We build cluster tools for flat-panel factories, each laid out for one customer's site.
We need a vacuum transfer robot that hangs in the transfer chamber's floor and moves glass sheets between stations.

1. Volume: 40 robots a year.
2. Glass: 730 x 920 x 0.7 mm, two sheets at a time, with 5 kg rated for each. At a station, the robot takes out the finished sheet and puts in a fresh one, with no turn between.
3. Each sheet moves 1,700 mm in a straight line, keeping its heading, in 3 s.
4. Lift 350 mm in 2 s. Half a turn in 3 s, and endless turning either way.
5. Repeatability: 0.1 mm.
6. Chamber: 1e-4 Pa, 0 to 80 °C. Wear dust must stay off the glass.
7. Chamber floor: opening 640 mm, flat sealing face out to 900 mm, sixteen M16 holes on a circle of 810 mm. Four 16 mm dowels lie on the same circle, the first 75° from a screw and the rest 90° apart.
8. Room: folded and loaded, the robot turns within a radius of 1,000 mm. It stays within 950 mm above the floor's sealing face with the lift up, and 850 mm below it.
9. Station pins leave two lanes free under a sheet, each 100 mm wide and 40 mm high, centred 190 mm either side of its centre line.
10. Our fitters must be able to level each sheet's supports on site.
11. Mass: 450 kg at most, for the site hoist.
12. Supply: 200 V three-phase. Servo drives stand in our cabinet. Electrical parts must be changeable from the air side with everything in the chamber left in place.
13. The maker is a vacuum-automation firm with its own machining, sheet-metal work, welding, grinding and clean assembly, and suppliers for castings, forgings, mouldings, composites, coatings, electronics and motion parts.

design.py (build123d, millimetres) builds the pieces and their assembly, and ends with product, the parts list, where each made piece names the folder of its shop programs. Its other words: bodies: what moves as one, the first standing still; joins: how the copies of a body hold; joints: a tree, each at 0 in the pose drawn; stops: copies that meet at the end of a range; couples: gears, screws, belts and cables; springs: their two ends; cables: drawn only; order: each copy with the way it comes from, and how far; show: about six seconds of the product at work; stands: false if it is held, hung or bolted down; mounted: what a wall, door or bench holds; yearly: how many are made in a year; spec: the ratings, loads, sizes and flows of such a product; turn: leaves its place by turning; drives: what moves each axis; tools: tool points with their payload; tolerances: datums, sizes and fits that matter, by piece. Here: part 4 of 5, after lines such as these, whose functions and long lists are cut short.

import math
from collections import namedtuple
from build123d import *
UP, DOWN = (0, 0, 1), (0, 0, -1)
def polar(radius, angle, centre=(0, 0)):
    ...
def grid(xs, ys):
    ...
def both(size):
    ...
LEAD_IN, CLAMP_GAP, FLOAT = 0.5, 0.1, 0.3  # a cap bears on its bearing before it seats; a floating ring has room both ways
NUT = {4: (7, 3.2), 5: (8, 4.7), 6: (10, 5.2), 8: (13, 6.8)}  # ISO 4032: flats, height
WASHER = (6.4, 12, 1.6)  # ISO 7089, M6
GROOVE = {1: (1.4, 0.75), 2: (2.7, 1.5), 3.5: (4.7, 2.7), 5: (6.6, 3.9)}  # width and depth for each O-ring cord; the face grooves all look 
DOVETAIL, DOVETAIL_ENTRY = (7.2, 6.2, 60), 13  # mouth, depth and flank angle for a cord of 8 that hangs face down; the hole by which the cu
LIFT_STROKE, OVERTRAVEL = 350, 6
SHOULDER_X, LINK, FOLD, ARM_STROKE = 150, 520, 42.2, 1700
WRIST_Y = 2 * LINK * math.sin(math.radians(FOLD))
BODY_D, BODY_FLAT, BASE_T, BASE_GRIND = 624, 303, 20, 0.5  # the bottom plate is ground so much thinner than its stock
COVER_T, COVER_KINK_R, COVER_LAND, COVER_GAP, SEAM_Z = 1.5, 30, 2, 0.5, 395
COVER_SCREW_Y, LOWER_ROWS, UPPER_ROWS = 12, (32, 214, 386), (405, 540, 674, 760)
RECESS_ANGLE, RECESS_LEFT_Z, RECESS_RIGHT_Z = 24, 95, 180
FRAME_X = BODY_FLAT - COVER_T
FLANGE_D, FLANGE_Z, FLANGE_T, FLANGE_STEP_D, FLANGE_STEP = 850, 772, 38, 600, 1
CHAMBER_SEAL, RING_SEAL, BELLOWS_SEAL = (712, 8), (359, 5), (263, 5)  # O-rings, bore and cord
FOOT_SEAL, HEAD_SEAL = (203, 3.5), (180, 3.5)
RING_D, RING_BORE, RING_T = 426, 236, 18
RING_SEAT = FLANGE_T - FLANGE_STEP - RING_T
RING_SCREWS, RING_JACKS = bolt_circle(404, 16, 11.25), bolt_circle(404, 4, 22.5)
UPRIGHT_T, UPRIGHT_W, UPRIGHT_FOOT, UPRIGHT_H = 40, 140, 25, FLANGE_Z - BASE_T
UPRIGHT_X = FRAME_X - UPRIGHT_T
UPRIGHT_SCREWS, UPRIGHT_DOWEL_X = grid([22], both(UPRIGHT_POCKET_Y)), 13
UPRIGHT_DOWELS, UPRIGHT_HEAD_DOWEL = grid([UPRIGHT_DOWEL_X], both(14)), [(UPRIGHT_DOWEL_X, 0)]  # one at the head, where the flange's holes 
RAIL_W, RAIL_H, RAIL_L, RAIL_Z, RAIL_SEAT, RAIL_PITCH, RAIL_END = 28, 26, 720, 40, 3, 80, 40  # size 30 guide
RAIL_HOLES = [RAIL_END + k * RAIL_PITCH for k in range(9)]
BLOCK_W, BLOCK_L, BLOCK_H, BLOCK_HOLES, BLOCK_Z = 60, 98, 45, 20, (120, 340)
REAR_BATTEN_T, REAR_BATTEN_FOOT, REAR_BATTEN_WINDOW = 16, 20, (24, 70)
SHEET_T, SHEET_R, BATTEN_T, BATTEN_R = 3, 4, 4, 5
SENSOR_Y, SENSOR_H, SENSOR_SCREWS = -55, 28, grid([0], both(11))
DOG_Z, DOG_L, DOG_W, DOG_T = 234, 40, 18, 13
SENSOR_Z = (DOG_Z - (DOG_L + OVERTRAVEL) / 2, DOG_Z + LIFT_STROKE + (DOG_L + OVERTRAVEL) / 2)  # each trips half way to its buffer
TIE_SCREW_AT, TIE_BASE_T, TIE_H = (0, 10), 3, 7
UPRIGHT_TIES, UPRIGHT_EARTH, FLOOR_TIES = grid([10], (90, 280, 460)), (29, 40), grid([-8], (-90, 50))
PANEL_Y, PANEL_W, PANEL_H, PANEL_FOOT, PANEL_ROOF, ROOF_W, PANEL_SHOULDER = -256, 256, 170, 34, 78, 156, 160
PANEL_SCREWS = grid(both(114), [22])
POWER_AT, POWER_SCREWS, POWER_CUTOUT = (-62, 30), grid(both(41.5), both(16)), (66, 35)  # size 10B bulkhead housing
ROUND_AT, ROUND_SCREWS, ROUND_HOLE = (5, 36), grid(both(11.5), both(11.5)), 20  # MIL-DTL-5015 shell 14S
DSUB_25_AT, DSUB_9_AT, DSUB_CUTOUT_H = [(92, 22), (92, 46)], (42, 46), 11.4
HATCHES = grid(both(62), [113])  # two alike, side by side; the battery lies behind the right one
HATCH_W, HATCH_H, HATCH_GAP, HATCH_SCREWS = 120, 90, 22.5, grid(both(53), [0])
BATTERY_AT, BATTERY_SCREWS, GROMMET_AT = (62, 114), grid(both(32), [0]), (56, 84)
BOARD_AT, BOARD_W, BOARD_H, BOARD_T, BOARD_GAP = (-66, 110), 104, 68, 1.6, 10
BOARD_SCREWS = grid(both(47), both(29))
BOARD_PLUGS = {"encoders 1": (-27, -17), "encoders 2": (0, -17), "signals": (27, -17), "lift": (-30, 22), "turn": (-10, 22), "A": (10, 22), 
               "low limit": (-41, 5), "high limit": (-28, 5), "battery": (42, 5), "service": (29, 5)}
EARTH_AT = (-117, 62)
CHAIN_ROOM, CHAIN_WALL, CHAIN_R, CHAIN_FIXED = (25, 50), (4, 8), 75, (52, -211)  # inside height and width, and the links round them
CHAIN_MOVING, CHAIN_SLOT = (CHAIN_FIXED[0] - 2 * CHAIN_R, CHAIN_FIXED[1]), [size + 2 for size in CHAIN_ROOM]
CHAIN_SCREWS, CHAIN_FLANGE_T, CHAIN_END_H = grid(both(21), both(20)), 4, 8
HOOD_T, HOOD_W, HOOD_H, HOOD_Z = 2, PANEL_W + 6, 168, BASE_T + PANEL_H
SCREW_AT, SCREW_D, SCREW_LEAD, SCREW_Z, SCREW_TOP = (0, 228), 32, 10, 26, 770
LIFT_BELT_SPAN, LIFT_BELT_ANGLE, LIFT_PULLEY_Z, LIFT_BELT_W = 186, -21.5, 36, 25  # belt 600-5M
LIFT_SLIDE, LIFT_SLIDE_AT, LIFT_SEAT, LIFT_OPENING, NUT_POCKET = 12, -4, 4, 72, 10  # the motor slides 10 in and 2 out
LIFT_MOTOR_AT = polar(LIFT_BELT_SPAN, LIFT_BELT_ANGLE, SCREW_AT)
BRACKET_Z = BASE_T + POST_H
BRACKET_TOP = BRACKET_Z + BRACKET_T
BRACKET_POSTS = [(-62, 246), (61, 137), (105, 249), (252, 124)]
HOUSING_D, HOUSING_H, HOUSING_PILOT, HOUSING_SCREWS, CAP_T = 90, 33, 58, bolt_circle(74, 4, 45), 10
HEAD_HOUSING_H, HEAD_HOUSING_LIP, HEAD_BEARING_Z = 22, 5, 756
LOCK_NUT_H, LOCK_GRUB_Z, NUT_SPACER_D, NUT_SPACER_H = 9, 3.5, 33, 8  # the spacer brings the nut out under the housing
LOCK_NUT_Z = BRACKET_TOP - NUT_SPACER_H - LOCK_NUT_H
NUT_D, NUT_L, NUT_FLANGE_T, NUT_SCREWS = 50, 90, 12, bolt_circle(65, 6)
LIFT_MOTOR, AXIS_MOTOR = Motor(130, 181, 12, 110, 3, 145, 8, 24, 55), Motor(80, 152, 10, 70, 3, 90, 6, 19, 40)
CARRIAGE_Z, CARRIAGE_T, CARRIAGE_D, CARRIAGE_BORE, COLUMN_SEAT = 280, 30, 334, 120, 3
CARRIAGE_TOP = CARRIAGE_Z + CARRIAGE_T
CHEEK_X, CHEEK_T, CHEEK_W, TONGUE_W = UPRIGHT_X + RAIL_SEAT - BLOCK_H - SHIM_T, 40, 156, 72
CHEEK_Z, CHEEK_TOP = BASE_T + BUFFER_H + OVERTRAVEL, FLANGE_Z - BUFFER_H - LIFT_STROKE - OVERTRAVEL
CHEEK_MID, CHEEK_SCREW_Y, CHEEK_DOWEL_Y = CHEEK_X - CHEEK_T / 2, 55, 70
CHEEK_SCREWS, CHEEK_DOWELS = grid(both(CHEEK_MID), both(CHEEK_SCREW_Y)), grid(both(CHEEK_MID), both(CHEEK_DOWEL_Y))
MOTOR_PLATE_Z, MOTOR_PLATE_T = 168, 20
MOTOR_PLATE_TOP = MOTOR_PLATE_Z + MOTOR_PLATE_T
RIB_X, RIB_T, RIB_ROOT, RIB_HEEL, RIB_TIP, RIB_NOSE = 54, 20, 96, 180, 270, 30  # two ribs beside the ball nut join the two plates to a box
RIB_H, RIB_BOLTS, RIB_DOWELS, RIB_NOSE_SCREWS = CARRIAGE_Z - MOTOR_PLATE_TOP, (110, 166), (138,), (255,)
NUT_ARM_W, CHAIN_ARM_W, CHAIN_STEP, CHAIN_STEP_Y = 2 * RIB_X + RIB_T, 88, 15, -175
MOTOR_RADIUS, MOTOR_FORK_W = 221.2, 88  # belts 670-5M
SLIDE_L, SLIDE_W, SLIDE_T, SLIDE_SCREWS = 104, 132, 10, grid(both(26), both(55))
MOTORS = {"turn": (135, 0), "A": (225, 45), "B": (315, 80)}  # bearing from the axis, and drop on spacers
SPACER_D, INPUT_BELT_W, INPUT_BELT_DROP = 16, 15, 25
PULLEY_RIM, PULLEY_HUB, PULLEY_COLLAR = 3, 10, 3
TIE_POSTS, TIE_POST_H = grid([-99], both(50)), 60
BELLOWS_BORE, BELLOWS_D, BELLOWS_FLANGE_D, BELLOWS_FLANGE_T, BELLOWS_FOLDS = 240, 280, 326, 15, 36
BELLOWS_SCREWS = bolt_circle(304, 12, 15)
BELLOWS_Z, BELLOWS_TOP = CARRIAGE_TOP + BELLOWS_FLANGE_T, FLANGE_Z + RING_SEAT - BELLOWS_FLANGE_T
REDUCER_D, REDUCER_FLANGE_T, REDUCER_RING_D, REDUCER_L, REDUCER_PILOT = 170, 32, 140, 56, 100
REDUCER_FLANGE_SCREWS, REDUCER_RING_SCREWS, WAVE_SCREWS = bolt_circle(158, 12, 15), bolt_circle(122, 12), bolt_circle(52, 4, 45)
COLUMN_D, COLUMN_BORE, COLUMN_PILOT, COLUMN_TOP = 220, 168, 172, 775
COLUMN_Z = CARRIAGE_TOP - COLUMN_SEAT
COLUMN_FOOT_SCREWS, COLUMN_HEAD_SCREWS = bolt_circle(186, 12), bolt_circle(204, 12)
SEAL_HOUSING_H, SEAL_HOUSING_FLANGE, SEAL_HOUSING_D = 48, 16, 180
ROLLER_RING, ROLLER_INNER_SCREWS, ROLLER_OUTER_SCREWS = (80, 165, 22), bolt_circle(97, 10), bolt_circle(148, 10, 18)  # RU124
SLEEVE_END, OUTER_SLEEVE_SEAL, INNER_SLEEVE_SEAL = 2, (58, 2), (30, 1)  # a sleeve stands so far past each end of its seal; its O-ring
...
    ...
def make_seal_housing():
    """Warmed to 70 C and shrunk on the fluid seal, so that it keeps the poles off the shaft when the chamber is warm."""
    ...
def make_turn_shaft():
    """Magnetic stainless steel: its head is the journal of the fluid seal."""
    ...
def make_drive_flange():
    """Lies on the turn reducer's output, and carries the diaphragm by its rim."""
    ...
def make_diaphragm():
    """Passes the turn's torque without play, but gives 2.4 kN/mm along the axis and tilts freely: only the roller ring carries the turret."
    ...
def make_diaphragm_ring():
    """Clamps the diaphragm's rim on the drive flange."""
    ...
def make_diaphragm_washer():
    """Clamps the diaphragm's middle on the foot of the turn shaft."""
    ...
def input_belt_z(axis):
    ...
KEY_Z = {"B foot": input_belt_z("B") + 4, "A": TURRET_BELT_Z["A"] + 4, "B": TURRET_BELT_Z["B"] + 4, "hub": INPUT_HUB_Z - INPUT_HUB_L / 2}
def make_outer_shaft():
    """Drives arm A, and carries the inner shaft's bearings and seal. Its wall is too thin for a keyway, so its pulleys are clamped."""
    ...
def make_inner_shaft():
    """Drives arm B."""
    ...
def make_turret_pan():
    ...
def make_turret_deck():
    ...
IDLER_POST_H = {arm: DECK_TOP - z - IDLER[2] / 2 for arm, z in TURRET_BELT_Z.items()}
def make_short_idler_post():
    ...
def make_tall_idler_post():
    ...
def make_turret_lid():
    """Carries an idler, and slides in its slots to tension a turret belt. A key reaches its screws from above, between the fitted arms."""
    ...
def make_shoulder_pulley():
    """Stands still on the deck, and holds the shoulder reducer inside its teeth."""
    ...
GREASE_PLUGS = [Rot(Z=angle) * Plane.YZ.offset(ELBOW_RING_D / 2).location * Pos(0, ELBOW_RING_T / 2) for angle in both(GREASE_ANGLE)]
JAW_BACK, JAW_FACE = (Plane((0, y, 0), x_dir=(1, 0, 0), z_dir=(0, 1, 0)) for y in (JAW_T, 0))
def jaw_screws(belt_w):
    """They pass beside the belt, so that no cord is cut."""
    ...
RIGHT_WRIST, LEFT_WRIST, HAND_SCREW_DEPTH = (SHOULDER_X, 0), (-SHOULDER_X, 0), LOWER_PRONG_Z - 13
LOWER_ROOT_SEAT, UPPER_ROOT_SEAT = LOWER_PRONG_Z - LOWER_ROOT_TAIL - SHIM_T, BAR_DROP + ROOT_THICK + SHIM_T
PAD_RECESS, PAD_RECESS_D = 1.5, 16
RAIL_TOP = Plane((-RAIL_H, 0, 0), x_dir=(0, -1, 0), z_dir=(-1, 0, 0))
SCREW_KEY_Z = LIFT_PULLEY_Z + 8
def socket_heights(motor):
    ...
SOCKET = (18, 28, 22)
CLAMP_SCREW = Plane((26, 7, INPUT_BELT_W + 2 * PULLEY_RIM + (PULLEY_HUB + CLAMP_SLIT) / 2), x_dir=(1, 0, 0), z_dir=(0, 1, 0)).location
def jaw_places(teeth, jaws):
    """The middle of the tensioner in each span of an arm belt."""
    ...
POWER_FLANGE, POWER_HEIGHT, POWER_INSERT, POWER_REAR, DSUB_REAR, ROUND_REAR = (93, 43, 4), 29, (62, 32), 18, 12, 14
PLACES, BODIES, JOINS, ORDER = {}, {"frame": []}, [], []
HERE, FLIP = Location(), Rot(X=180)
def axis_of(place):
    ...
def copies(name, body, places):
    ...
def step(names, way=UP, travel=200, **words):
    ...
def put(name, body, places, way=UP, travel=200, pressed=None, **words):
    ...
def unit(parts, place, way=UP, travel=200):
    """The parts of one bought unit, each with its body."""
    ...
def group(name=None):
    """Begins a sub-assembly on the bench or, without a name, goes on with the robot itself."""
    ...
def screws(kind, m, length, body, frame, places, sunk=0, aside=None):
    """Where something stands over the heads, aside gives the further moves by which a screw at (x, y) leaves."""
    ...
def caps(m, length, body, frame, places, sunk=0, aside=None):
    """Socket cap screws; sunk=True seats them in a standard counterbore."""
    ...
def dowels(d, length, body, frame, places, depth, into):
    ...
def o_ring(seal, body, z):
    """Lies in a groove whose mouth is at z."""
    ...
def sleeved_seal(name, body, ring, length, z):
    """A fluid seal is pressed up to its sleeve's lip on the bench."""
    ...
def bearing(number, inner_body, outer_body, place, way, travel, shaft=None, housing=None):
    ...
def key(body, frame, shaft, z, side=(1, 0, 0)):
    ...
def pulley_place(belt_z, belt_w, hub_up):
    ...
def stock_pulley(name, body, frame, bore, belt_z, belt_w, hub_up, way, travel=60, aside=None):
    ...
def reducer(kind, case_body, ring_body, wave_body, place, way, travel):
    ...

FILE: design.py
def belt_with_jaws(name, jaw_name, plate_name, body, frame, teeth, belt_w, jaws, side):
    """An arm belt with a tensioner in each span: together they set the tension, against each other the fork's line and heading.

    A draw screw on each side of the belt pulls two clamps together, so that they neither tip nor roll: a tensioner weighs about 220 g, and its
    middle lies within 1 of the cords. Each screw's square nut lies against a clamp and can't turn, and a second nut locks the setting."""
    flipped = frame * (HERE if side < 0 else FLIP)
    spans = [flipped * place for place in jaw_places(teeth, jaws)]
    ends = [Rot(Y=turn) * Pos(-(JAW_L + JAW_GAP) / 2, 0) for turn in (180, 0)]
    outer, inner, held = JAW_GAP / 2 + JAW_LUG[0], JAW_GAP / 2, []
    for k, span in enumerate(spans):
        for half, place in ((jaw_name, span), (plate_name, span * FLIP)):
            on_screw = lambda x: place * Pos(x, DRAW_SCREW_Y) * Rot(Y=-90)
            group(f"{body} {half.lower()}s {k + 1}")
            away = axis_of(on_screw(0))
            held.append(put(half, body, place * ends[0]))
            caps(5, 45, body, place, on_plane(Plane.YZ.offset(outer), [(DRAW_SCREW_Y, 0)]))
            put("Nut M5", body, on_screw(NUT[5][1] - inner), away, 40)
            held.append(put(half, body, place * ends[1], away, 40))
            put("Square nut", body, on_screw(-outer), away, 20)
    group(f"{body} belt")
    belt = put(name, body, flipped)
    for k, span in enumerate(spans):
        inward = axis_of(span * JAW_FACE.location)
        step([f"@{body} {jaw_name.lower()}s {k + 1}"], path=[[8 * v for v in inward], [0, 0, 60]])
        step([f"@{body} {plate_name.lower()}s {k + 1}"], [-v for v in inward], 30)
        for end in ends:
            places = [span * end * p for p in on_plane(JAW_BACK, jaw_screws(belt_w))]
            for row in (places[::2], places[1::2]):
                put("Cap screw M4x14", body, row, path=[[20 * v for v in inward], [0, 0, math.copysign(60, row[0].position.Z - frame.position.Z)]])
    JOINS.extend([half, belt, "clamp"] for half in held)
    return belt


def vent_filter(body, frame, floor, length):
    put("Vent filter", body, frame * Pos(0, 0, floor), UP, 60)
    screws("Sunk", 3, length, body, frame, on(0, VENT_SCREWS, DOWN))


def nuts(m, body, frame, places, **words):
    places = [frame * p for p in places]
    return put(f"Nut M{m}", body, places, axis_of(places[0]), 20, **words)


def tie_mounts(frame, places):
    """Cable ties through them hold the cables off what moves; the ties aren't drawn"""
    put("Tie mount", "frame", [frame * p for p in places], axis_of(frame * places[0]), 30)
    screws("Button", 4, 10, "frame", frame, [p * Pos(*TIE_SCREW_AT, TIE_BASE_T) for p in places])


MAIN, NAMED = [], {}
STEPS = MAIN

# The two arm shafts, one inside the other
sleeved_seal("Inner", "outer shaft", INNER_SLEEVE_SEAL, INNER_SLEEVE_L, INNER_STACK_Z + B6804[2])
sleeved_seal("Outer", "turret", OUTER_SLEEVE_SEAL, OUTER_SLEEVE_L, OUTER_STACK_Z + B6908[2])
group("arm shafts")
outer_shaft = put("Outer shaft", "outer shaft", Pos(0, 0, OUTER_SHAFT_Z))
inner_shaft = put("Inner shaft", "inner shaft", Pos(0, 0, INNER_SHAFT_Z), UP, 850)
bearing(6804, "inner shaft", "outer shaft", Pos(0, 0, INNER_STACK_Z), UP, 90, shaft=inner_shaft)
step(["@Inner seal"], UP, 80)
bearing(6804, "inner shaft", "outer shaft", Pos(0, 0, INNER_STACK_Z + B6804[2] + INNER_SLEEVE_L), UP, 80, shaft=inner_shaft)
bearing(6804, "inner shaft", "outer shaft", Pos(0, 0, INNER_FOOT_Z), DOWN, 60, shaft=inner_shaft)
for z, way in ((OUTER_SHAFT_TOP - CLIP_LAND, UP), (OUTER_SHAFT_Z + CLIP_LAND - CLIP_T, DOWN)):
    JOINS.append([put("Circlip", "outer shaft", Pos(0, 0, z), way, 60), outer_shaft, "snap"])

# The feedthrough: three coaxial shafts, each in a magnetic-fluid seal
group("feedthrough")
head = Pos(0, 0, COLUMN_TOP)
seal_housing = put("Seal housing", "carriage", head)
put("Turn fluid seal", "carriage", head, DOWN, 60, pressed=seal_housing)
roller_ring = head * Pos(0, 0, -ROLLER_RING[2])
unit([("Roller ring inner", "turret"), ("Roller ring outer", "carriage")], roller_ring, DOWN, 40)
caps(5, 25, "carriage", roller_ring, on(0, ROLLER_OUTER_SCREWS, DOWN), True)
turn_shaft = put("Turn shaft", "turret", Pos(0, 0, TURN_SHAFT_Z), UP, 600)
caps(5, 25, "turret", roller_ring, on(0, ROLLER_INNER_SCREWS, DOWN), True)
step(["@arm shafts"], DOWN, 700)
bearing(6908, "outer shaft", "turret", Pos(0, 0, OUTER_STACK_Z), UP, 140, shaft=outer_shaft)
step(["@Outer seal"], UP, 140)
bearing(6908, "outer shaft", "turret", Pos(0, 0, TURN_SHAFT_TOP - B6908[2]), UP, 140, shaft=outer_shaft)
bearing(6808, "outer shaft", "turret", Pos(0, 0, TURN_SHAFT_Z + FLOAT), DOWN, 240, shaft=outer_shaft)

# The outer shaft's two pulleys with their clamp screws, and the turn's coupling
for end, role, z in (("foot", "pulley", input_belt_z("A")), ("head", "head pulley", TURRET_BELT_Z["A"])):
    group(f"{end} clamp")
    place = pulley_place(z, INPUT_BELT_W, end == "foot")
    NAMED["A", role] = put(f"Outer shaft {end} pulley", "outer shaft", place)
    caps(5, 20, "outer shaft", place, [CLAMP_SCREW])
    JOINS.append([NAMED["A", role], outer_shaft, "clamp"])
group("coupling")
drive_flange = put("Drive flange", "turret", Pos(0, 0, DRIVE_FLANGE_Z))
dowels(6, 16, "turret", HERE, on(DIAPHRAGM_Z, DIAPHRAGM_DOWELS), 8, drive_flange)
put("Diaphragm", "turret", Pos(0, 0, DIAPHRAGM_Z), UP, 30)
put("Diaphragm ring", "turret", Pos(0, 0, TURN_SHAFT_Z), UP, 30)

# Each axis motor with its pulley on a slotted slide
MOTOR_PLACES = {axis: Rot(Z=angle) * Pos(MOTOR_RADIUS, 0, MOTOR_PLATE_Z - drop) for axis, (angle, drop) in MOTORS.items()}
for axis, place in MOTOR_PLACES.items():
    group(f"{axis} motor")
    NAMED[axis, "motor"] = unit([("Axis motor", "carriage"), ("Axis motor shaft", f"{axis} motor")], place)
    NAMED[axis, "motor pulley"] = stock_pulley("Motor pulley", f"{axis} motor", place, AXIS_MOTOR.shaft, -INPUT_BELT_DROP, INPUT_BELT_W, True, DOWN)
    put("Motor slide", "carriage", place * Pos(0, 0, -SLIDE_T), DOWN, 60)
    caps(6, 20, "carriage", place, on(AXIS_MOTOR.flange, AXIS_MOTOR_SCREWS))

# The carriage with column, turn reducer and the three motors
group("motor plate")
put("Motor plate", "carriage", Pos(0, 0, MOTOR_PLATE_Z))
put("Tie post", "carriage", on(MOTOR_PLATE_TOP, TIE_POSTS), UP, 30)
group("carriage")
plate = Pos(0, 0, CARRIAGE_Z)
carriage_plate = put("Carriage plate", "carriage", plate)
dowels(8, 20, "carriage", plate, on(0, CHEEK_DOWELS + RIB_DOWEL_HOLES, DOWN), 11, carriage_plate)
SIDES = [HERE, Rot(Z=180)]
cheek_places = [side * Plane((CHEEK_X - CHEEK_T, 0, CHEEK_Z), x_dir=(0, 1, 0), z_dir=(1, 0, 0)).location for side in SIDES]
cheeks = put("Cheek", "carriage", cheek_places, DOWN, 150)
caps(10, 35, "carriage", plate, on(CARRIAGE_T, CHEEK_SCREWS), True)
rail_places = [side * Pos(UPRIGHT_X + RAIL_SEAT, 0) for side in SIDES]
for rail, cheek in zip(rail_places, cheek_places):
    put("Block shim", "carriage", [cheek * Pos(0, z - CHEEK_Z, CHEEK_T) for z in BLOCK_Z], axis_of(cheek), 60)
    put("Guide block", "carriage", [rail * Pos(0, 0, z) for z in BLOCK_Z], axis_of(cheek), 60)
    caps(8, 40, "carriage", cheek, on(0, CHEEK_BLOCK_SCREWS, DOWN), BLOCK_SCREW_DEPTH)
dog = cheek_places[0] * Pos(SENSOR_Y, DOG_Z - CHEEK_Z, CHEEK_T)
put("Limit dog", "carriage", dog, axis_of(dog), 60)
screws("Sunk", 4, 20, "carriage", dog, on(DOG_T, DOG_SCREWS))
chain_foot = Pos(*CHAIN_MOVING, CARRIAGE_TOP - CHAIN_STEP)
put("Chain end", "carriage", chain_foot)
screws("Button", 4, 12, "carriage", chain_foot, on(CHAIN_FLANGE_T, CHAIN_SCREWS))
o_ring(FOOT_SEAL, "carriage", COLUMN_Z)
o_ring(BELLOWS_SEAL, "carriage", CARRIAGE_TOP)
put("Column", "carriage", Pos(0, 0, COLUMN_Z))
caps(8, 30, "carriage", plate, on(0, COLUMN_FOOT_SCREWS, DOWN), True)
o_ring(HEAD_SEAL, "carriage", COLUMN_TOP)
step(["@feedthrough"], UP, 800)
caps(8, 30, "carriage", head, on(SEAL_HOUSING_FLANGE, COLUMN_HEAD_SCREWS))
dowels(6, 16, "turret", Pos(0, 0, TURN_SHAFT_Z), on(0, TURN_FOOT_DOWELS, DOWN), 11, turn_shaft)
step(["@coupling"], DOWN, 260)
put("Diaphragm washer", "turret", Pos(0, 0, DIAPHRAGM_Z - DIAPHRAGM_WASHER_T), DOWN, 260)
screws("Alloy", 6, 16, "turret", HERE, on(DIAPHRAGM_Z - DIAPHRAGM_WASHER_T, TURN_FOOT_SCREWS, DOWN))
turn_reducer = Pos(0, 0, DRIVE_FLANGE_Z) * FLIP
NAMED["turn", "reducer"] = reducer("Turn", "turret", "carriage", "turn input", turn_reducer, DOWN, 260)
screws("Alloy", 6, 65, "turret", turn_reducer, on(REDUCER_FLANGE_T, REDUCER_FLANGE_SCREWS))
for side, cheek in zip(SIDES, cheeks):
    dowels(8, 20, "carriage", side, on(MOTOR_PLATE_TOP, grid([CHEEK_MID], both(CHEEK_DOWEL_Y)), DOWN), 10, cheek)
rib_places = [Plane((x, 0, MOTOR_PLATE_TOP), x_dir=(0, 1, 0), z_dir=(1, 0, 0)).location for x in both(RIB_X)]
for place, rib in zip(rib_places, put("Carriage rib", "carriage", rib_places, DOWN, 150)):
    dowels(8, 20, "carriage", place, on_plane(RIB_FOOT, grid(RIB_DOWELS, [0])), 10, rib)
caps(10, 35, "carriage", plate, on(CARRIAGE_T, RIB_NOSE_HOLES), True)
step(["@motor plate"], DOWN, 260)
caps(10, 35, "carriage", HERE, on(MOTOR_PLATE_Z, CHEEK_SCREWS, DOWN))
caps(10, 130, "carriage", HERE, on(MOTOR_PLATE_Z, RIB_BOLT_HOLES, DOWN))
screws("Alloy", 6, 30, "carriage", HERE, on(MOTOR_PLATE_Z, REDUCER_RING_SCREWS, DOWN))  # after a few turns of the shaft have centred the reducer
turn_pulley = Pos(0, 0, input_belt_z("turn") - INPUT_BELT_W / 2 - PULLEY_RIM)
NAMED["turn", "pulley"] = put("Turn pulley", "turn input", turn_pulley, DOWN, 140)
caps(4, 55, "turn input", turn_pulley, on(0, WAVE_SCREWS, DOWN))
step(["@foot clamp"], DOWN, 80)
key("inner shaft", HERE, inner_shaft, KEY_Z["B foot"])
NAMED["B", "pulley"] = stock_pulley("Inner shaft foot pulley", "inner shaft", HERE, B6804[0], input_belt_z("B"), INPUT_BELT_W, True, DOWN, 80)
for axis, (angle, drop) in MOTORS.items():
    if drop:
        put("Short spacer" if axis == "A" else "Long spacer", "carriage", [MOTOR_PLACES[axis] * p for p in on(0, SLIDE_SCREWS)], DOWN, 100)
    step([f"@{axis} motor"], DOWN, 280)
    put("Washer M6", "carriage", [MOTOR_PLACES[axis] * p for p in on(-SLIDE_T, SLIDE_SCREWS, DOWN)], DOWN, 100)
    caps(6, 20 + drop, "carriage", MOTOR_PLACES[axis], on(-SLIDE_T - WASHER[2], SLIDE_SCREWS, DOWN))
    NAMED[axis, "input belt"] = put("Input belt", "carriage", Rot(Z=angle) * Pos(0, 0, input_belt_z(axis)), in_place="wound")

# The lift drive
group("lift motor")
lift_motor = Pos(*LIFT_MOTOR_AT, BRACKET_TOP) * Rot(Z=135)
LIFT_BELT_Z = LIFT_PULLEY_Z + PULLEY_RIM + LIFT_BELT_W / 2
NAMED["lift", "motor"] = unit([("Lift motor", "frame"), ("Lift motor shaft", "lift motor")], lift_motor)
NAMED["lift", "motor pulley"] = stock_pulley("Lift motor pulley", "lift motor", lift_motor, LIFT_MOTOR.shaft, LIFT_BELT_Z - BRACKET_TOP, LIFT_BELT_W, True, DOWN)
group("ball screw")  # the lock nut stands free here, for its hook spanner and its key
screw_axis, foot = Pos(*SCREW_AT), Pos(*SCREW_AT, BRACKET_TOP)
put("Screw housing", "frame", foot)
for k in range(2):
    bearing(7205, "lift screw", "frame", foot * Pos(0, 0, k * B7205[2]), UP, 60)
put("Screw cap", "frame", foot * Pos(0, 0, HOUSING_H))
ball_screw, ball_nut = step(copies("Ball screw", "lift screw", screw_axis) + copies("Ball nut", "carriage", Pos(*SCREW_AT, CARRIAGE_Z - NUT_FLANGE_T)), UP, 150)
put("Nut spacer", "lift screw", foot * Pos(0, 0, -NUT_SPACER_H), DOWN, 80)
put("Lock nut", "lift screw", screw_axis * Pos(0, 0, LOCK_NUT_Z), DOWN, 80)
group("lift drive")
put("Lift bracket", "frame", Pos(0, 0, BRACKET_Z))
step(["@ball screw"], UP, 100)
caps(8, 55, "frame", foot, on(HOUSING_H + CAP_T, HOUSING_SCREWS))
key("lift screw", screw_axis, ball_screw, SCREW_KEY_Z)
NAMED["lift", "pulley"] = stock_pulley("Screw pulley", "lift screw", screw_axis, 20, LIFT_BELT_Z, LIFT_BELT_W, False, DOWN)
step(["@lift motor"])
caps(8, 30, "frame", HERE, on(BRACKET_TOP + LIFT_MOTOR.flange, LIFT_MOTOR_SCREWS))
nuts(8, "frame", HERE, [p * Rot(Z=-LIFT_BELT_ANGLE) for p in on(BRACKET_Z + NUT_POCKET, LIFT_MOTOR_SCREWS, DOWN)])
NAMED["lift", "input belt"] = put("Lift belt", "frame", Pos(*SCREW_AT, LIFT_BELT_Z) * Rot(Z=LIFT_BELT_ANGLE), in_place="wound")

# The connector panel with board and battery
group("panel")
panel = Pos(0, PANEL_Y, BASE_T)
front, back = panel * Plane.XZ.location, panel * Plane.XZ.offset(-SHEET_T).location
OUTWARD, INWARD = (0, -1, 0), (0, 1, 0)
connector_panel = put("Connector panel", "frame", panel)
unit([("Power housing", "frame"), ("Power insert", "frame")], front * Pos(*POWER_AT), OUTWARD, 60)
screws("Button", 4, 12, "frame", front * Pos(*POWER_AT), on(POWER_FLANGE[2], POWER_SCREWS))
nuts(4, "frame", back * Pos(*POWER_AT), on(0, POWER_SCREWS, DOWN))
put("Round socket", "frame", front * Pos(*ROUND_AT), OUTWARD, 60)
screws("Button", 3, 6, "frame", front * Pos(*ROUND_AT), on(2, ROUND_SCREWS))
put("Encoder socket", "frame", [front * Pos(*at) for at in DSUB_25_AT], OUTWARD, 60)
put("Service socket", "frame", front * Pos(*DSUB_9_AT), OUTWARD, 60)
put("Jack post", "frame", [front * p for p in on(1, DSUB_SCREWS)], OUTWARD, 30)
screws("Button", 4, 12, "frame", front, on(0, [EARTH_AT]))
nuts(4, "frame", back, on(0, [EARTH_AT], DOWN))
put("Earth lug", "frame", back * Pos(*EARTH_AT, -NUT[4][1] - 1), INWARD, 30)
nuts(4, "frame", back, on(-NUT[4][1] - 1, [EARTH_AT], DOWN))
JOINS.append([put("Grommet", "frame", front * Pos(*GROMMET_AT), OUTWARD, 30), connector_panel, "snap"])
put("Battery", "frame", front * Pos(*BATTERY_AT), OUTWARD, 60)
screws("Button", 3, 6, "frame", front * Pos(*BATTERY_AT), on(2, BATTERY_SCREWS))
put("Cover spacer", "frame", [front * p for p in on(0, HATCH_POSTS)], OUTWARD, 30)
put("Battery cover", "frame", [front * p for p in on(HATCH_GAP, HATCHES)], OUTWARD, 30)
screws("Button", 3, 6, "frame", front, on(HATCH_GAP + COVER_T, HATCH_POSTS))
board = back * Pos(*BOARD_AT) * Rot(Y=180)
put("Board spacer", "frame", [board * p for p in on(0, BOARD_SCREWS)], INWARD, 30)
put("Junction board", "frame", board * Pos(0, 0, BOARD_GAP), INWARD, 60)
screws("Button", 3, 6, "frame", board, on(BOARD_GAP + BOARD_T, BOARD_SCREWS))
put("Chain end", "frame", Pos(*CHAIN_FIXED, BASE_T + PANEL_H))
screws("Button", 4, 12, "frame", Pos(*CHAIN_FIXED, BASE_T + PANEL_H), on(CHAIN_FLANGE_T, CHAIN_SCREWS))
nuts(4, "frame", Pos(*CHAIN_FIXED, BASE_T + PANEL_H), on(-SHEET_T, CHAIN_SCREWS, DOWN))

# The uprights with their rails, the flange, and the bellows under its ring
upright_places = [side * Pos(UPRIGHT_X, 0, BASE_T) for side in SIDES]
for number, (upright, rail) in enumerate(zip(upright_places, rail_places), 1):
    group(f"upright {number}")
    name = put("Upright", "frame", upright)
    dowels(8, 20, "frame", upright, on(0, UPRIGHT_DOWELS, DOWN), 10, name)
    dowels(8, 20, "frame", upright, on(UPRIGHT_H, UPRIGHT_HEAD_DOWEL), 10, name)
    put("Rail", "frame", rail * Pos(0, 0, RAIL_Z), axis_of(rail * RAIL_TOP.location), 60)
    caps(8, 30, "frame", rail * Pos(0, 0, RAIL_Z), on_plane(RAIL_TOP, grid([0], RAIL_HOLES)), 12)
group("flange")
flange = Pos(0, 0, FLANGE_Z)
mounting_flange = put("Mounting flange", "frame", flange)
top_buffers = put("Buffer", "frame", on(FLANGE_Z, BUFFERS, DOWN), DOWN, 30)
put("Stop post", "frame", on(FLANGE_Z, STOP_POSTS, DOWN), DOWN, 30)
chamber_seal = put(f"O-ring {CHAMBER_SEAL[0]}x{CHAMBER_SEAL[1]}", "frame", Pos(0, 0, FLANGE_Z + DOVETAIL[1] - CHAMBER_SEAL[1] / 2), DOWN, 60)
JOINS.append([chamber_seal, mounting_flange, "snap"])
group("bellows")
ring = Pos(0, 0, FLANGE_Z + RING_SEAT)
step(copies("Bellows flange", "frame", ring * FLIP) + copies("Bellows", "frame", Pos(0, 0, BELLOWS_Z)) + copies("Bellows foot flange", "carriage", Pos(0, 0, CARRIAGE_TOP)))
o_ring(BELLOWS_SEAL, "frame", FLANGE_Z + RING_SEAT)
put("Inner ring", "frame", ring)
caps(6, 25, "frame", ring, on(-BELLOWS_FLANGE_T, BELLOWS_SCREWS, DOWN))

# The drive cylinder
group()
put("Bottom plate", "frame", HERE)
low_buffers = put("Buffer", "frame", on(BASE_T, BUFFERS), UP, 30)
put("Stop post", "frame", on(BASE_T, STOP_POSTS), UP, 30)
tie_mounts(HERE, on(BASE_T, FLOOR_TIES))
put("Bracket post", "frame", on(BASE_T, BRACKET_POSTS))
step(["@lift drive"])
caps(10, 85, "frame", HERE, on(BRACKET_TOP, BRACKET_POSTS))
step(["@panel"])
caps(5, 12, "frame", panel, on(SHEET_T, PANEL_SCREWS), aside=lambda x, y: [[math.copysign(250, x), 0, 0]])
for number, upright in enumerate(upright_places, 1):
    step([f"@upright {number}"])
    caps(12, 40, "frame", upright, on(UPRIGHT_FOOT, UPRIGHT_SCREWS))
sensor_places = on_plane(Plane((UPRIGHT_X, 0, 0), x_dir=(0, -1, 0), z_dir=(-1, 0, 0)), grid([-SENSOR_Y], SENSOR_Z))
put("Limit sensor", "frame", sensor_places, (-1, 0, 0), 20)
screws("Button", 3, 10, "frame", HERE, [place * p for place in sensor_places for p in on(4, SENSOR_SCREWS)])
tie_mounts(upright_places[0], on_plane(UPRIGHT_SIDE, UPRIGHT_TIES))
frame_earth = upright_places[0] * UPRIGHT_SIDE.location * Pos(*UPRIGHT_EARTH)
put("Earth lug", "frame", frame_earth, OUTWARD, 30)
screws("Button", 4, 10, "frame", frame_earth, on(1, CENTRE))
step(["@carriage"], UP, 800)
put("Head housing", "frame", Pos(*SCREW_AT, FLANGE_Z - HEAD_HOUSING_H))
bearing(6204, "lift screw", "frame", screw_axis * Pos(0, 0, HEAD_BEARING_Z), UP, 40, shaft=ball_screw)
step(["@flange"])
caps(12, 45, "frame", HERE, on(FLANGE_Z - UPRIGHT_FOOT, FRAME_SCREWS, DOWN), aside=lambda x, y: [[math.copysign(200, x), 0, 0]])
caps(6, 20, "frame", screw_axis, on(FLANGE_Z - CAP_T, HOUSING_SCREWS, DOWN), aside=lambda x, y: [[0, 0, -10], [0, 300, 0]])
caps(8, 25, "carriage", screw_axis, on(CARRIAGE_Z - NUT_FLANGE_T, NUT_SCREWS, DOWN), aside=lambda x, y: [[0, 0, -10], [math.copysign(26, x) - x, 0, 0], [0, 250, 0]])
o_ring(RING_SEAL, "frame", FLANGE_Z + RING_SEAT)
step(["@bellows"], UP, 700)
caps(6, 20, "frame", ring, on(RING_T, RING_SCREWS), True)
caps(6, 25, "carriage", HERE, on(BELLOWS_Z, BELLOWS_SCREWS), aside=lambda x, y: [[0, math.copysign(450, y), 0]])
put("Rear batten", "frame", Pos(0, FRAME_X, BASE_T) * Rot(Z=180), INWARD, 100)
for z, out in ((BASE_T + REAR_BATTEN_FOOT, UP), (FLANGE_Z - REAR_BATTEN_FOOT, DOWN)):  # tightened before the ball nut's screws
    caps(8, 35, "frame", HERE, on(z, REAR_BATTEN_SCREWS, out), aside=lambda x, y: [[0, 100, 0]])
put("Recess hood", "frame", Pos(0, 0, HOOD_Z), OUTWARD, 100)
put("Front batten", "frame", Pos(0, -FRAME_X, HOOD_Z + HOOD_T), OUTWARD, 100)
caps(5, 12, "frame", HERE, on(FLANGE_Z - BATTEN_T, FRONT_BATTEN_SCREWS, DOWN))
caps(5, 16, "frame", HERE, on(HOOD_Z + HOOD_T + BATTEN_T, HOOD_SCREWS))
nuts(5, "frame", HERE, on(HOOD_Z - SHEET_T, HOOD_SCREWS, DOWN), path=[[0, 0, -12], [-320, 0, 0]])

# The turret: the right arm is A and carries the lower fork, the left arm is B
ARMS = {"A": 1, "B": -1}
SHOULDER_PLACES = {arm: Pos(side * SHOULDER_X, 0) * Rot(Z=90 - 90 * side) for arm, side in ARMS.items()}
pan = Pos(0, 0, PAN_Z)
dowels(6, 16, "turret", HERE, on(TURN_SHAFT_TOP, TURN_HEAD_DOWELS), 9, turn_shaft)
turret_pan = put("Turret pan", "turret", pan)
caps(8, 25, "turret", pan, on(PAN_FLOOR, TURN_HEAD_SCREWS))
step(["@head clamp"], UP, 80)
key("inner shaft", HERE, inner_shaft, KEY_Z["B"])
OUT_OF_PAN = lambda x, y: [[0, 0, 100]]
NAMED["B", "head pulley"] = stock_pulley("Inner shaft head pulley", "inner shaft", HERE, B6804[0], TURRET_BELT_Z["B"], INPUT_BELT_W, True, UP, 80, OUT_OF_PAN)
IDLER_PLACES = {}

for arm, side in ARMS.items():  # both belts go on while the pan is open
    shoulder, half, body = SHOULDER_PLACES[arm], Rot(Z=90 - 90 * side), f"{arm} input"
    group(f"input shaft {arm}")
    input_shaft = put("Input shaft", body, shoulder * Pos(0, 0, INPUT_SHAFT_Z))
    for key_at in (arm, "hub"):
        key(body, shoulder, input_shaft, KEY_Z[key_at], (side, 0, 0))
    NAMED[arm, "input pulley"] = stock_pulley("Input pulley", body, shoulder, B6804[0], TURRET_BELT_Z[arm], INPUT_BELT_W, True, DOWN, 90)
    bearing(6002, body, "turret", shoulder * Pos(0, 0, INPUT_SHAFT_Z), DOWN, 20, shaft=input_shaft, housing=turret_pan)
    group(f"idler {arm}")
    put("Turret lid", "turret", half * Pos(0, 0, DECK_TOP))
    foot = IDLER_PLACES[arm] = half * Pos(*IDLER_AT, DECK_TOP - IDLER_POST_H[arm] - IDLER[2])
    caps(6, 80 if arm == "A" else 55, "turret", half, on(DECK_TOP + TURRET_LID_T, [IDLER_AT]))
    put("Tall idler post" if arm == "A" else "Short idler post", "turret", foot * Pos(0, 0, IDLER[2]), DOWN, 100)
    unit([("Idler hub", "turret"), ("Idler roller", f"{arm} idler")], foot, DOWN, 40)
    nuts(6, "turret", foot, on(0, CENTRE, DOWN))
    group()
    step([f"@input shaft {arm}"], UP, 100)  # into the warmed pan
    NAMED[arm, "turret belt"] = put("Turret belt", "turret", half * Pos(0, 0, TURRET_BELT_Z[arm]), in_place="wound")
dowels(8, 20, "turret", pan, on(PAN_H, DECK_DOWELS), 10, turret_pan)
deck = put("Turret deck", "turret", Pos(0, 0, DECK_Z))
caps(8, 30, "turret", HERE, on(DECK_TOP, DECK_SCREWS), True)
for arm, side in ARMS.items():
    step([f"@idler {arm}"], path=[[0, side * IDLER_OUT, 0], [0, 0, 150]])

JOINT_AT = {}
for arm, side in ARMS.items():
    upper_body, fore_body, hand_body, input_body = f"upper arm {arm}", f"forearm {arm}", f"hand {arm}", f"{arm} input"
    shoulder = SHOULDER_PLACES[arm]
    upper = Pos(side * SHOULDER_X, 0, ARM_Z) * Rot(Z=90 - side * (90 - FOLD))
    elbow = upper * Pos(*ELBOW)
    fore = Pos(elbow.position.X, elbow.position.Y, FOREARM_Z) * Rot(Z=90 + side * (90 - FOLD))
    wrist = Pos(side * SHOULDER_X, WRIST_Y, FOREARM_Z)
    JOINT_AT[arm] = [[round(v, 3) for v in place.position] for place in (upper, elbow, wrist)]

    # The shoulder drive; the reducer's output ring stands at the arm's angle
    group(f"shoulder {arm}")
    NAMED[arm, "shoulder pulley"] = put("Shoulder pulley", "turret", shoulder * Pos(0, 0, DECK_TOP))
    put("Gutter", "turret", shoulder * Pos(0, 0, GUTTER_Z), DOWN, 60)
    screws("Sunk", 3, 10, "turret", shoulder, on(GUTTER_Z, GUTTER_SCREWS, DOWN))
    seat = shoulder * Pos(0, 0, SHOULDER_REDUCER_Z)
    NAMED[arm, "reducer"] = step(copies("Shoulder flexspline", "turret", seat) + copies("Shoulder circular spline", upper_body, upper * Pos(0, 0, SHOULDER_REDUCER_Z - ARM_Z))
                                 + copies("Shoulder wave generator", input_body, seat))
    caps(6, 45, "turret", seat, on(REDUCER_FLANGE_T, REDUCER_FLANGE_SCREWS))

    # The upper arm with the elbow
    NAMED[arm, "arm belt"] = belt_with_jaws("Upper arm belt", "Belt jaw", "Jaw plate", upper_body, upper * Pos(0, 0, ARM_BELT_Z),
                                            (DRUM_TEETH, ELBOW_TEETH), ARM_BELT_W, ARM_JAWS, -side)
    group(f"elbow hub {arm}")
    hub = fore * Pos(0, 0, ARM_Z + ELBOW_BEARING_Z - FOREARM_Z)
    elbow_hub = put("Elbow hub", fore_body, hub)
    bearing("RB10016", fore_body, upper_body, hub, DOWN, 60, shaft=elbow_hub)
    dowels(6, 16, fore_body, hub, on(CLAMP_GAP, HUB_FOOT_DOWEL, DOWN), 8, elbow_hub)
    dowels(6, 16, fore_body, hub, on(HUB_H, HUB_TOP_DOWEL), 8, elbow_hub)
    group(f"elbow post {arm}")
    elbow_plate = put("Elbow plate", upper_body, upper)
    dowels(5, 12, upper_body, elbow, on(ELBOW_POST_Z, POST_FOOT_DOWEL), 6, elbow_plate)
    post = put("Elbow post", upper_body, elbow * Pos(0, 0, ELBOW_POST_Z))
    screws("Sunk", 6, 20, upper_body, elbow, on(-ELBOW_PLATE_T, ELBOW_POST_SCREWS, DOWN))
    dowels(5, 12, upper_body, elbow, on(ELBOW_POST_Z + ELBOW_POST_L, POST_TOP_DOWEL), 7, post)
    group(f"belly lid {arm}")
    put("Belly lid", upper_body, upper)
    vent_filter(upper_body, upper * Pos(*ARM_VENT), LID_T, 8)
    group(upper_body)
    upper_arm = put("Upper arm", upper_body, upper)
    step([f"@elbow hub {arm}"])
    dowels(STOP_PIN_D, STOP_PIN_L, upper_body, elbow, on(ARM_H, [STOP_PINS[side]]), STOP_PIN_DEPTH, upper_arm)
    put("Elbow ring", upper_body, elbow * Pos(0, 0, ARM_H))
    screws("Sunk", 6, 20, upper_body, elbow, on(ARM_H + ELBOW_RING_T, ELBOW_RING_SCREWS))
    for plug_place in GREASE_PLUGS:
        screws("Button", 4, 6, upper_body, elbow * Pos(0, 0, ARM_H), [plug_place])
    NAMED[arm, "elbow pulley"] = put("Elbow pulley", fore_body, hub * Pos(0, 0, -ELBOW_PULLEY_H), DOWN, 60)
    caps(6, 45, fore_body, hub, on(-ELBOW_PULLEY_H, HUB_FOOT_SCREWS, DOWN), ELBOW_SCREW_DEPTH)
    step([f"@{upper_body} belt"], DOWN, 60)
    rim = hub * Pos(0, 0, -ELBOW_PULLEY_H - BELT_RIM)
    put("Elbow rim", fore_body, rim, DOWN, 60)
    screws("Sunk", 4, 10, fore_body, rim, on(0, ELBOW_RIM_SCREWS, DOWN))
    dowels(5, 10, upper_body, upper, on(0, ELBOW_PLATE_DOWEL, DOWN), 7, upper_arm)
    dowels(5, 10, upper_body, upper, on(LID_T, BELLY_DOWELS, DOWN), 10 - LID_T, upper_arm)
    step([f"@elbow post {arm}"], DOWN, 140)
    screws("Sunk", 5, 16, upper_body, upper, on(-ELBOW_PLATE_T, ELBOW_PLATE_SCREWS, DOWN))
    put("Shoulder skirt", upper_body, upper * Pos(0, 0, -SKIRT_H), DOWN, 60)
    caps(5, 20, upper_body, upper, on(-SKIRT_H, SKIRT_SCREWS, DOWN), True)

    # The forearm with the wrist
    NAMED[arm, "forearm belt"] = belt_with_jaws("Forearm belt", "Forearm jaw", "Forearm jaw plate", fore_body, fore * Pos(0, 0, FORE_BELT_Z),
                                                (FORE_TEETH, WRIST_TEETH), FORE_BELT_W, FORE_JAWS, side)
    group(fore_body)
    axle = fore * Pos(*ELBOW)
    forearm = put("Forearm", fore_body, fore)
    dowels(5, 12, fore_body, fore, on(FOREARM_H - FOREARM_LID_T, JAW_LID_DOWELS + FOREARM_LID_DOWELS), 12 - FOREARM_LID_T, forearm)
    vent_filter(fore_body, fore * Pos(*FOREARM_VENT), FOREARM_FLOOR - FOREARM_BAY_DEPTH, 10)
    wrist_post = put("Wrist post", fore_body, axle * Pos(0, 0, WRIST_POST_Z))
    screws("Sunk", 6, 20, fore_body, axle, on(0, WRIST_POST_SCREWS, DOWN))
    wrist_pulley = NAMED[arm, "wrist pulley"] = put("Wrist pulley", hand_body, wrist * Pos(0, 0, WRIST_PULLEY_Z))
    for k in range(2):
        bearing(71912, fore_body, hand_body, wrist * Pos(0, 0, WRIST_BEARING_Z + k * B71912[2]), UP, 60, housing=wrist_pulley)
    retainer = axle * Pos(0, 0, WRIST_BEARING_Z + 2 * B71912[2])
    put("Wrist retainer", fore_body, retainer)
    screws("Sunk", 5, 12, fore_body, retainer, on(RETAINER_T, RETAINER_SCREWS))
    top = wrist * Pos(0, 0, WRIST_PULLEY_Z + WRIST_PULLEY_H)
    dowels(6, 30, hand_body, top, on(0, WRIST_DOWEL), 9, wrist_pulley)

    # The arm goes on the turret
    group()
    dowels(8, 20, "turret", shoulder, on(DECK_TOP, DRUM_DOWEL), 10, deck)
    step([f"@shoulder {arm}"])
    put("Input hub", input_body, shoulder * Pos(0, 0, INPUT_HUB_Z), UP, 60)
    screws("Sunk", 4, 12, input_body, shoulder, on(INPUT_HUB_Z + INPUT_HUB_T, WAVE_SCREWS))
    caps(8, 100, "turret", shoulder, on(DECK_TOP + DRUM_H, DRUM_SCREWS), True)
    step([f"@{upper_body}"])
    caps(6, 20, upper_body, upper, on(ARM_H, REDUCER_RING_SCREWS), True)
    put("Shoulder lid", upper_body, upper * Pos(0, 0, ARM_H))
    screws("Sunk", 4, 16, upper_body, upper, on(ARM_H + SHOULDER_LID_T, SHOULDER_LID_SCREWS))
    outward = [round(600 * v) for v in Plane(upper).x_dir]
    step([f"@belly lid {arm}"], path=[[0, 0, -25], outward])
    screws("Sunk", 3, 8, upper_body, upper, on(0, BELLY_SCREWS, DOWN), aside=lambda x, y: [[0, 0, -10], outward])
    step([f"@{fore_body}"])
    screws("Sunk", 8, 20, fore_body, fore, on(FOREARM_FLOOR, HUB_TOP_SCREWS))
    fixed = elbow * Pos(0, 0, FOREARM_Z + FORE_PULLEY_Z - ARM_Z)
    NAMED[arm, "forearm pulley"] = put("Forearm pulley", upper_body, fixed)
    step([f"@{fore_body} belt"])
    put("Forearm rim", upper_body, fixed * Pos(0, 0, FORE_PULLEY_H))
    caps(6, 35, upper_body, fixed, on(FORE_PULLEY_H + BELT_RIM, ELBOW_POST_SCREWS))
    put("Wrist flange", hand_body, top)
    caps(5, 16, hand_body, top, on(WRIST_FLANGE_T, WRIST_FLANGE_SCREWS), True)
    for name, holes in (("Forearm lid", FOREARM_LID_SCREWS), ("Jaw lid", JAW_LID_SCREWS)):
        put(name, fore_body, fore * Pos(0, 0, FOREARM_H - FOREARM_LID_T))
        screws("Sunk", 3, 10, fore_body, fore, on(FOREARM_H, holes))
    put("Elbow cap", fore_body, fore * Pos(0, 0, FOREARM_H))
    screws("Sunk", 3, 16, fore_body, fore, on(FOREARM_H + ELBOW_CAP_T, ELBOW_CAP_SCREWS))

# The turret belts are tensioned now that their shafts are held at both ends
lid_screws = [Rot(Z=turn) * p for turn in (0, 180) for p in on(DECK_TOP + TURRET_LID_T, TURRET_LID_SCREWS)]
put("Washer M6", "turret", lid_screws)
caps(6, 20, "turret", HERE, [p * Pos(0, 0, WASHER[2]) for p in lid_screws])

# The forks. The lower prongs lie on their roots, and the upper ones hang under theirs.
hand, OVER = Pos(0, WRIST_Y, HAND_Z), Rot(Y=180)
PAD_RINGS, PAD_TOP = {"hand A": [], "hand B": []}, PAD_H - GROOVE[PAD_SEAL[1]][1] + PAD_SEAL[1]


def pads(body, side, z):
    places = [hand * p for p in on(z, [(side * (PRONG_X + x), y) for x, y in PADS])]
    holders = put("Pad", body, places)
    rings = put(f"O-ring {PAD_SEAL[0]}x{PAD_SEAL[1]}", body, [p * Pos(0, 0, PAD_TOP - PAD_SEAL[1] / 2) for p in places], UP, 10)
    JOINS.extend([ring, holder, "press"] for ring, holder in zip(rings, holders))
    PAD_RINGS[body] += rings
    screws("Sunk", 4, 10, body, HERE, [p * Pos(0, 0, PAD_H - PAD_RECESS) for p in places])


PRONGS = {1: "Right prong", -1: "Left prong"}
wrist_plate = put("Wrist plate", "hand B", hand)
caps(8, 35, "hand B", hand, on(WRIST_PLATE_T, about(LEFT_WRIST, WRIST_SCREWS)), True)
put("Lower hand", "hand A", hand)
caps(8, 40, "hand A", hand, on(LOWER_PRONG_Z, about(RIGHT_WRIST, WRIST_SCREWS)), HAND_SCREW_DEPTH)
for side, name in PRONGS.items():
    seat = hand * Pos(side * PRONG_X, 0, LOWER_PRONG_Z)
    put("Root shim", "hand A", hand * Pos(side * PRONG_X, LOWER_ROOT_BACK, LOWER_ROOT_SEAT))
    put("Lower root", "hand A", seat * OVER)
    put(name, "hand A", seat)
    for length, in_tail in ((25, False), (20, True)):
        screws("Sunk", 5, length, "hand A", seat, on(PRONG_T, [(x, y) for x, y in PRONG_SCREWS if (y > ROOT_RAMP_END) == in_tail]))
    screws("Sunk", 6, 20, "hand A", seat, on(0, LOWER_ROOT_SCREWS))
    pads("hand A", side, LOWER_PRONG_Z + PRONG_T)
group("upper fork")
bar = hand * Pos(0, 0, BAR_Z)
crossbar = put("Crossbar", "hand B", bar)
for side, name in PRONGS.items():
    seat = bar * Pos(side * PRONG_X, 0, BAR_DROP)
    put("Root shim", "hand B", seat * Pos(0, UPPER_ROOT_BACK, ROOT_THICK), DOWN)
    put("Upper root", "hand B", seat, DOWN)
    caps(8, 25, "hand B", seat, on(0, UPPER_ROOT_SCREWS, DOWN), True)
    put(name, "hand B", seat * Pos(0, 0, -PRONG_T), DOWN)
    screws("Sunk", 5, 25, "hand B", seat, on(-PRONG_T, PRONG_SCREWS, DOWN))
    pads("hand B", side, UPPER_PRONG_Z + PRONG_T)
dowels(5, 10, "hand B", bar, on(LID_T, BAR_LID_DOWELS, DOWN), 10 - LID_T, crossbar)
put("Crossbar lid", "hand B", bar, DOWN, 30)
screws("Sunk", 3, 8, "hand B", bar, on(0, BAR_LID_SCREWS, DOWN))
group()
dowels(8, 20, "hand B", hand, on(WRIST_PLATE_HEEL, PLATE_DOWELS), 10, wrist_plate)
hand_post = put("Hand post", "hand B", hand * Pos(0, 0, WRIST_PLATE_HEEL))
dowels(8, 20, "hand B", bar, on(0, BAR_DOWELS), 11, hand_post)
step(["@upper fork"])
caps(8, 100, "hand B", bar, on(BAR_T - POST_CAP_T, HAND_POST_SCREWS), True)
put("Post cap", "hand B", bar * Pos(0, 0, BAR_T - POST_CAP_T))
screws("Sunk", 5, 12, "hand B", bar, on(BAR_T, POST_CAP_SCREWS))

# The covers, and a sheet of glass on each fork
for angle, lower in ((0, "Lower cover"), (90, "Lower cover"), (180, "Left recess cover"), (270, "Right recess cover")):
    for name, span in ((lower, LOWER_COVER), ("Upper cover", UPPER_COVER)):
        put(name, "frame", Pos(0, 0, span[0]) * Rot(Z=angle), (*polar(1, angle + 45), 0), 300)
for angle in range(0, 360, 90):
    rows = [z for z in LOWER_ROWS + UPPER_ROWS if angle != 270 or z > RECESS_RIGHT_Z]
    screws("Button", 4, 6 if angle == 270 else 8, "frame", Rot(Z=angle), on_plane(Plane.YZ.offset(BODY_FLAT), grid(both(COVER_SCREW_Y), rows)))
GLASS_Z = {body: HAND_Z + z + PRONG_T + PAD_TOP - 0.1 for body, z in (("hand A", LOWER_PRONG_Z), ("hand B", UPPER_PRONG_Z))}  # it presses the rings a little flat
for body, z in GLASS_Z.items():
    sheet = put("Glass sheet", body, Pos(0, WRIST_Y + PAD_MIDDLE, z), path=[[0, 0, 5], [0, -1000, 0]])
    JOINS.extend([sheet, ring, "rests"] for ring in PAD_RINGS[body])


# ---- Cables
def cable(d, finish, *stops):
    """Stops are (body, point) or (body, point, direction); without one, the cable runs from the stop before to the stop after."""
    through = []
    for k, (body, point, *way) in enumerate(stops):
        way = Vector(way[0]) if way else Vector(stops[k + 1][1]) - Vector(stops[k - 1][1])
        through.append([body, [round(v, 1) for v in point], [round(v, 3) for v in way.normalized()]])
    return {"d": d, "finish": finish, "through": through}

def plug(name):
    return tuple((board * Pos(*BOARD_PLUGS[name], BOARD_GAP + BOARD_T)).position)


def panel_rear(at, depth, dx=0, dz=0):
    return (at[0] + dx, PANEL_Y + depth, BASE_T + at[1] + dz)


def motor_socket(place, motor, kind, side):
    """The last stop of a cable that enters a motor's socket from one side."""
    socket = place * Pos(motor.square / 2 + SOCKET[0] / 2, side * SOCKET[1] / 2, socket_heights(motor)[kind])
    return tuple(socket.position), tuple(Plane(place).y_dir * -side)


CHAIN_FOOT_Z = CARRIAGE_TOP - CHAIN_STEP + CHAIN_END_H
CHAIN_BEND_Z = CHAIN_FOOT_Z + (LIFT_STROKE + OVERTRAVEL) / 2
ROOF_Z = BASE_T + PANEL_H
SERVO_CABLE, ENCODER_CABLE, LIFT_CABLE = 10.5, 5.5, 13  # screened, and made for cable chains
CHAIN_CELL, OUTER_LAYER, INNER_LAYER = 16, 5, -8  # two dividers and a shelf give each of the six cables a cell of its own; they fill 26% of the chain


def through_chain(dx, dy, low=-12, end=CARRIAGE_Z - 2):
    fixed, moving = (CHAIN_FIXED[0] + dx, CHAIN_FIXED[1] + dy), (CHAIN_MOVING[0] - dx, CHAIN_MOVING[1] + dy)
    return [("frame", (*fixed, ROOF_Z + low), UP), ("frame", (*fixed, CHAIN_BEND_Z), UP), ("carriage", (*moving, CHAIN_FOOT_Z), DOWN),
            *([("carriage", (*moving, end), DOWN)] if end else [])]


CARRIAGE_ROUTES = {
    ("turn", "power"): [(-104, -150, 225), (-109, -50, 220), (-109, 50, 220), (-82, 150, 230), (-112, 222, 250)],
    ("turn", "encoder"): [(-88, -160, 252), (-107, -50, 238), (-107, 50, 238), (-80, 150, 255), (-112, 222, 290)],
    ("A", "power"): [(-135, -236, 222)],
    ("A", "encoder"): [(-104, -243, 246), (-146, -238, 246)],
    ("B", "power"): [(-65, -190, 215), (0, -164, 210), (68, -164, 212), (112, -223, 212), (146, -232, 196)],
    ("B", "encoder"): [(-55, -190, 240), (0, -166, 235), (70, -166, 235), (125, -220, 225)],
}


def on_carriage(axis, kind):
    """From under the carriage plate to a motor."""
    end = motor_socket(MOTOR_PLACES[axis], AXIS_MOTOR, kind, 1 if axis == "A" else -1)
    return [("carriage", point) for point in CARRIAGE_ROUTES[axis, kind]] + [("carriage", *end)]


def to_lift_motor(kind, x, riser):
    """Along the floor, over the lift bracket, and up between the motor and the carriage's rib."""
    end, floor = motor_socket(lift_motor, LIFT_MOTOR, kind, 1), BASE_T + 7
    return [("frame", (x, -130, floor), INWARD), ("frame", (x, 75, floor), INWARD), ("frame", (x, riser[1] - 35, 75)), ("frame", (riser[0] - 45, riser[1] - 12, 120), RIGHT),
            ("frame", (*riser, end[0][2] - 42), UP), ("frame", *end)]


RIGHT, LEFT = (1, 0, 0), (-1, 0, 0)
POWER, SIGNAL = "orange plastic", "green plastic"
CABLES = [cable(CHAIN_WALL[1], "black plastic", *through_chain(0, dy, CHAIN_END_H, None)) for dy in both((CHAIN_ROOM[1] + CHAIN_WALL[1]) / 2)]  # the chain's two rows of links
for k, axis in enumerate(MOTORS):
    dy, start = CHAIN_CELL * {"turn": 1, "B": 0, "A": -1}[axis], plug(axis)
    CABLES.append(cable(SERVO_CABLE, POWER, ("frame", panel_rear(POWER_AT, POWER_REAR, 12 - dy * 0.75, 8), INWARD), ("frame", (-2 - dy / 2, -182 + dy, 62), RIGHT),
                        ("frame", (CHAIN_FIXED[0] + OUTER_LAYER, CHAIN_FIXED[1] + dy, 135), UP), *through_chain(OUTER_LAYER, dy), *on_carriage(axis, "power")))
    CABLES.append(cable(ENCODER_CABLE, SIGNAL, ("frame", start, INWARD), ("frame", (start[0] + 30, -204 - 6 * k, 146 - 7 * k), RIGHT), ("frame", (15, CHAIN_FIXED[1] + dy, 146 - 7 * k), RIGHT),
                        *through_chain(INNER_LAYER, dy), *on_carriage(axis, "encoder")))
CABLES.append(cable(LIFT_CABLE, POWER, ("frame", panel_rear(POWER_AT, POWER_REAR, -14, -6), INWARD), *to_lift_motor("power", -21, (84, 175))))
CABLES.append(cable(ENCODER_CABLE, SIGNAL, ("frame", plug("lift"), INWARD), ("frame", (-44, -178, 100), DOWN), *to_lift_motor("encoder", -33, (76, 186))))
for k, (name, z) in enumerate(zip(("low limit", "high limit"), SENSOR_Z)):
    x, y, end = UPRIGHT_X + UPRIGHT_TIES[0][0] - 2 + 4 * k, -UPRIGHT_W / 2 - TIE_H - 2.2, plug(name)
    CABLES.append(cable(4, "grey plastic", ("frame", (UPRIGHT_X - 12, SENSOR_Y - 8, z), OUTWARD), ("frame", (UPRIGHT_X - 6, -88, z - 25), DOWN), ("frame", (x, y, z - 70), DOWN),
                        ("frame", (x, y, 70), DOWN), ("frame", (x - 45, -100, BASE_T + 3), (-1, -0.4, 0)), ("frame", (70, -170 - 5 * k, BASE_T + 3), (-1, -0.4, 0)),
                        ("frame", (end[0] + 20, -205, 90), (-0.3, 0, 1)), ("frame", end, OUTWARD)))
LINKS = [("encoders 1", DSUB_25_AT[0], DSUB_REAR), ("encoders 2", DSUB_25_AT[1], DSUB_REAR), ("signals", ROUND_AT, ROUND_REAR), ("service", DSUB_9_AT, DSUB_REAR)]
for k, (name, at, depth) in enumerate(LINKS):
    start, end = panel_rear(at, depth), plug(name)
    CABLES.append(cable(5, "grey plastic", ("frame", start, INWARD), ("frame", ((start[0] + end[0]) / 2, -205 + 5 * k, (start[2] + end[2]) / 2)), ("frame", end, OUTWARD)))
for dx, colour in ((1, "red plastic"), (-1, "black plastic")):
    CABLES.append(cable(1.8, colour, ("frame", panel_rear(BATTERY_AT, -14, 8 * dx - 6, -10), DOWN), ("frame", panel_rear(GROMMET_AT, -2, dx), INWARD), ("frame", panel_rear(GROMMET_AT, 6, dx), INWARD),
                        ("frame", (20, -226 + dx, 112), LEFT), ("frame", (-85, -222 + dx, 135), LEFT), ("frame", Vector(plug("battery")) + (dx, 0, 0), OUTWARD)))
CABLES.append(cable(3.5, "green plastic", ("frame", panel_rear(EARTH_AT, SHEET_T + NUT[4][1] + 2.8, 0, -13), DOWN), ("frame", (-104, -224, 52), RIGHT), ("frame", panel_rear(POWER_AT, POWER_REAR, -26), OUTWARD)))
CABLES.append(cable(3.5, "green plastic", ("frame", panel_rear(POWER_AT, POWER_REAR, -26, -8), INWARD), ("frame", (-50, -205, BASE_T + 3), RIGHT), ("frame", (90, -190, BASE_T + 3), (1, 0.4, 0)),
                    ("frame", (265, -100, BASE_T + 4), (1, 1, 0.1)), ("frame", (frame_earth * Pos(0, -13, 2.8)).position, UP)))


def placed(piece, name):
    return [place * piece for place in PLACES[name]]


if __name__ == "__main__":
    assembly = Compound(children=[
        *placed(make_outer_shaft(), "Outer shaft"),  # Outer shaft
        *placed(make_inner_shaft(), "Inner shaft"),  # Inner shaft
        *placed(make_seal_housing(), "Seal housing"),  # Seal housing
        *placed(make_turn_shaft(), "Turn shaft"),  # Turn shaft
        *placed(make_motor_slide(), "Motor slide"),  # Motor slide
        *placed(make_motor_plate(), "Motor plate"),  # Motor plate
        *placed(make_carriage_plate(), "Carriage plate"),  # Carriage plate
        *placed(make_cheek(), "Cheek"),  # Cheek
        *placed(make_block_shim(), "Block shim"),  # Block shim
        *placed(make_limit_dog(), "Limit dog"),  # Limit dog
        *placed(make_column(), "Column"),  # Column
        *placed(make_drive_flange(), "Drive flange"),  # Drive flange
        *placed(make_diaphragm(), "Diaphragm"),  # Diaphragm
        *placed(make_diaphragm_ring(), "Diaphragm ring"),  # Diaphragm ring
        *placed(make_diaphragm_washer(), "Diaphragm washer"),  # Diaphragm washer
        *placed(make_short_spacer(), "Short spacer"),  # Short spacer
        *placed(make_long_spacer(), "Long spacer"),  # Long spacer
        *placed(make_lift_bracket(), "Lift bracket"),  # Lift bracket
        *placed(make_screw_housing(), "Screw housing"),  # Screw housing
        *placed(make_screw_cap(), "Screw cap"),  # Screw cap
        *placed(make_connector_panel(), "Connector panel"),  # Connector panel
        *placed(make_battery_cover(), "Battery cover"),  # Battery cover
        *placed(make_junction_board(), "Junction board"),  # Junction board
        *placed(make_upright(), "Upright"),  # Upright
        *placed(make_mounting_flange(), "Mounting flange"),  # Mounting flange
        *placed(make_inner_ring(), "Inner ring"),  # Inner ring
        *placed(make_bottom_plate(), "Bottom plate"),  # Bottom plate
        *placed(make_bracket_post(), "Bracket post"),  # Bracket post
        *placed(make_head_housing(), "Head housing"),  # Head housing
        *placed(make_rear_batten(), "Rear batten"),  # Rear batten
        *placed(make_recess_hood(), "Recess hood"),  # Recess hood
        *placed(make_front_batten(), "Front batten"),  # Front batten
        *placed(make_turret_pan(), "Turret pan"),  # Turret pan
        *placed(make_short_idler_post(), "Short idler post"),  # Short idler post
        *placed(make_tall_idler_post(), "Tall idler post"),  # Tall idler post
        *placed(make_turret_deck(), "Turret deck"),  # Turret deck
        *placed(make_turret_lid(), "Turret lid"),  # Turret lid
        *placed(make_shoulder_pulley(), "Shoulder pulley"),  # Shoulder pulley
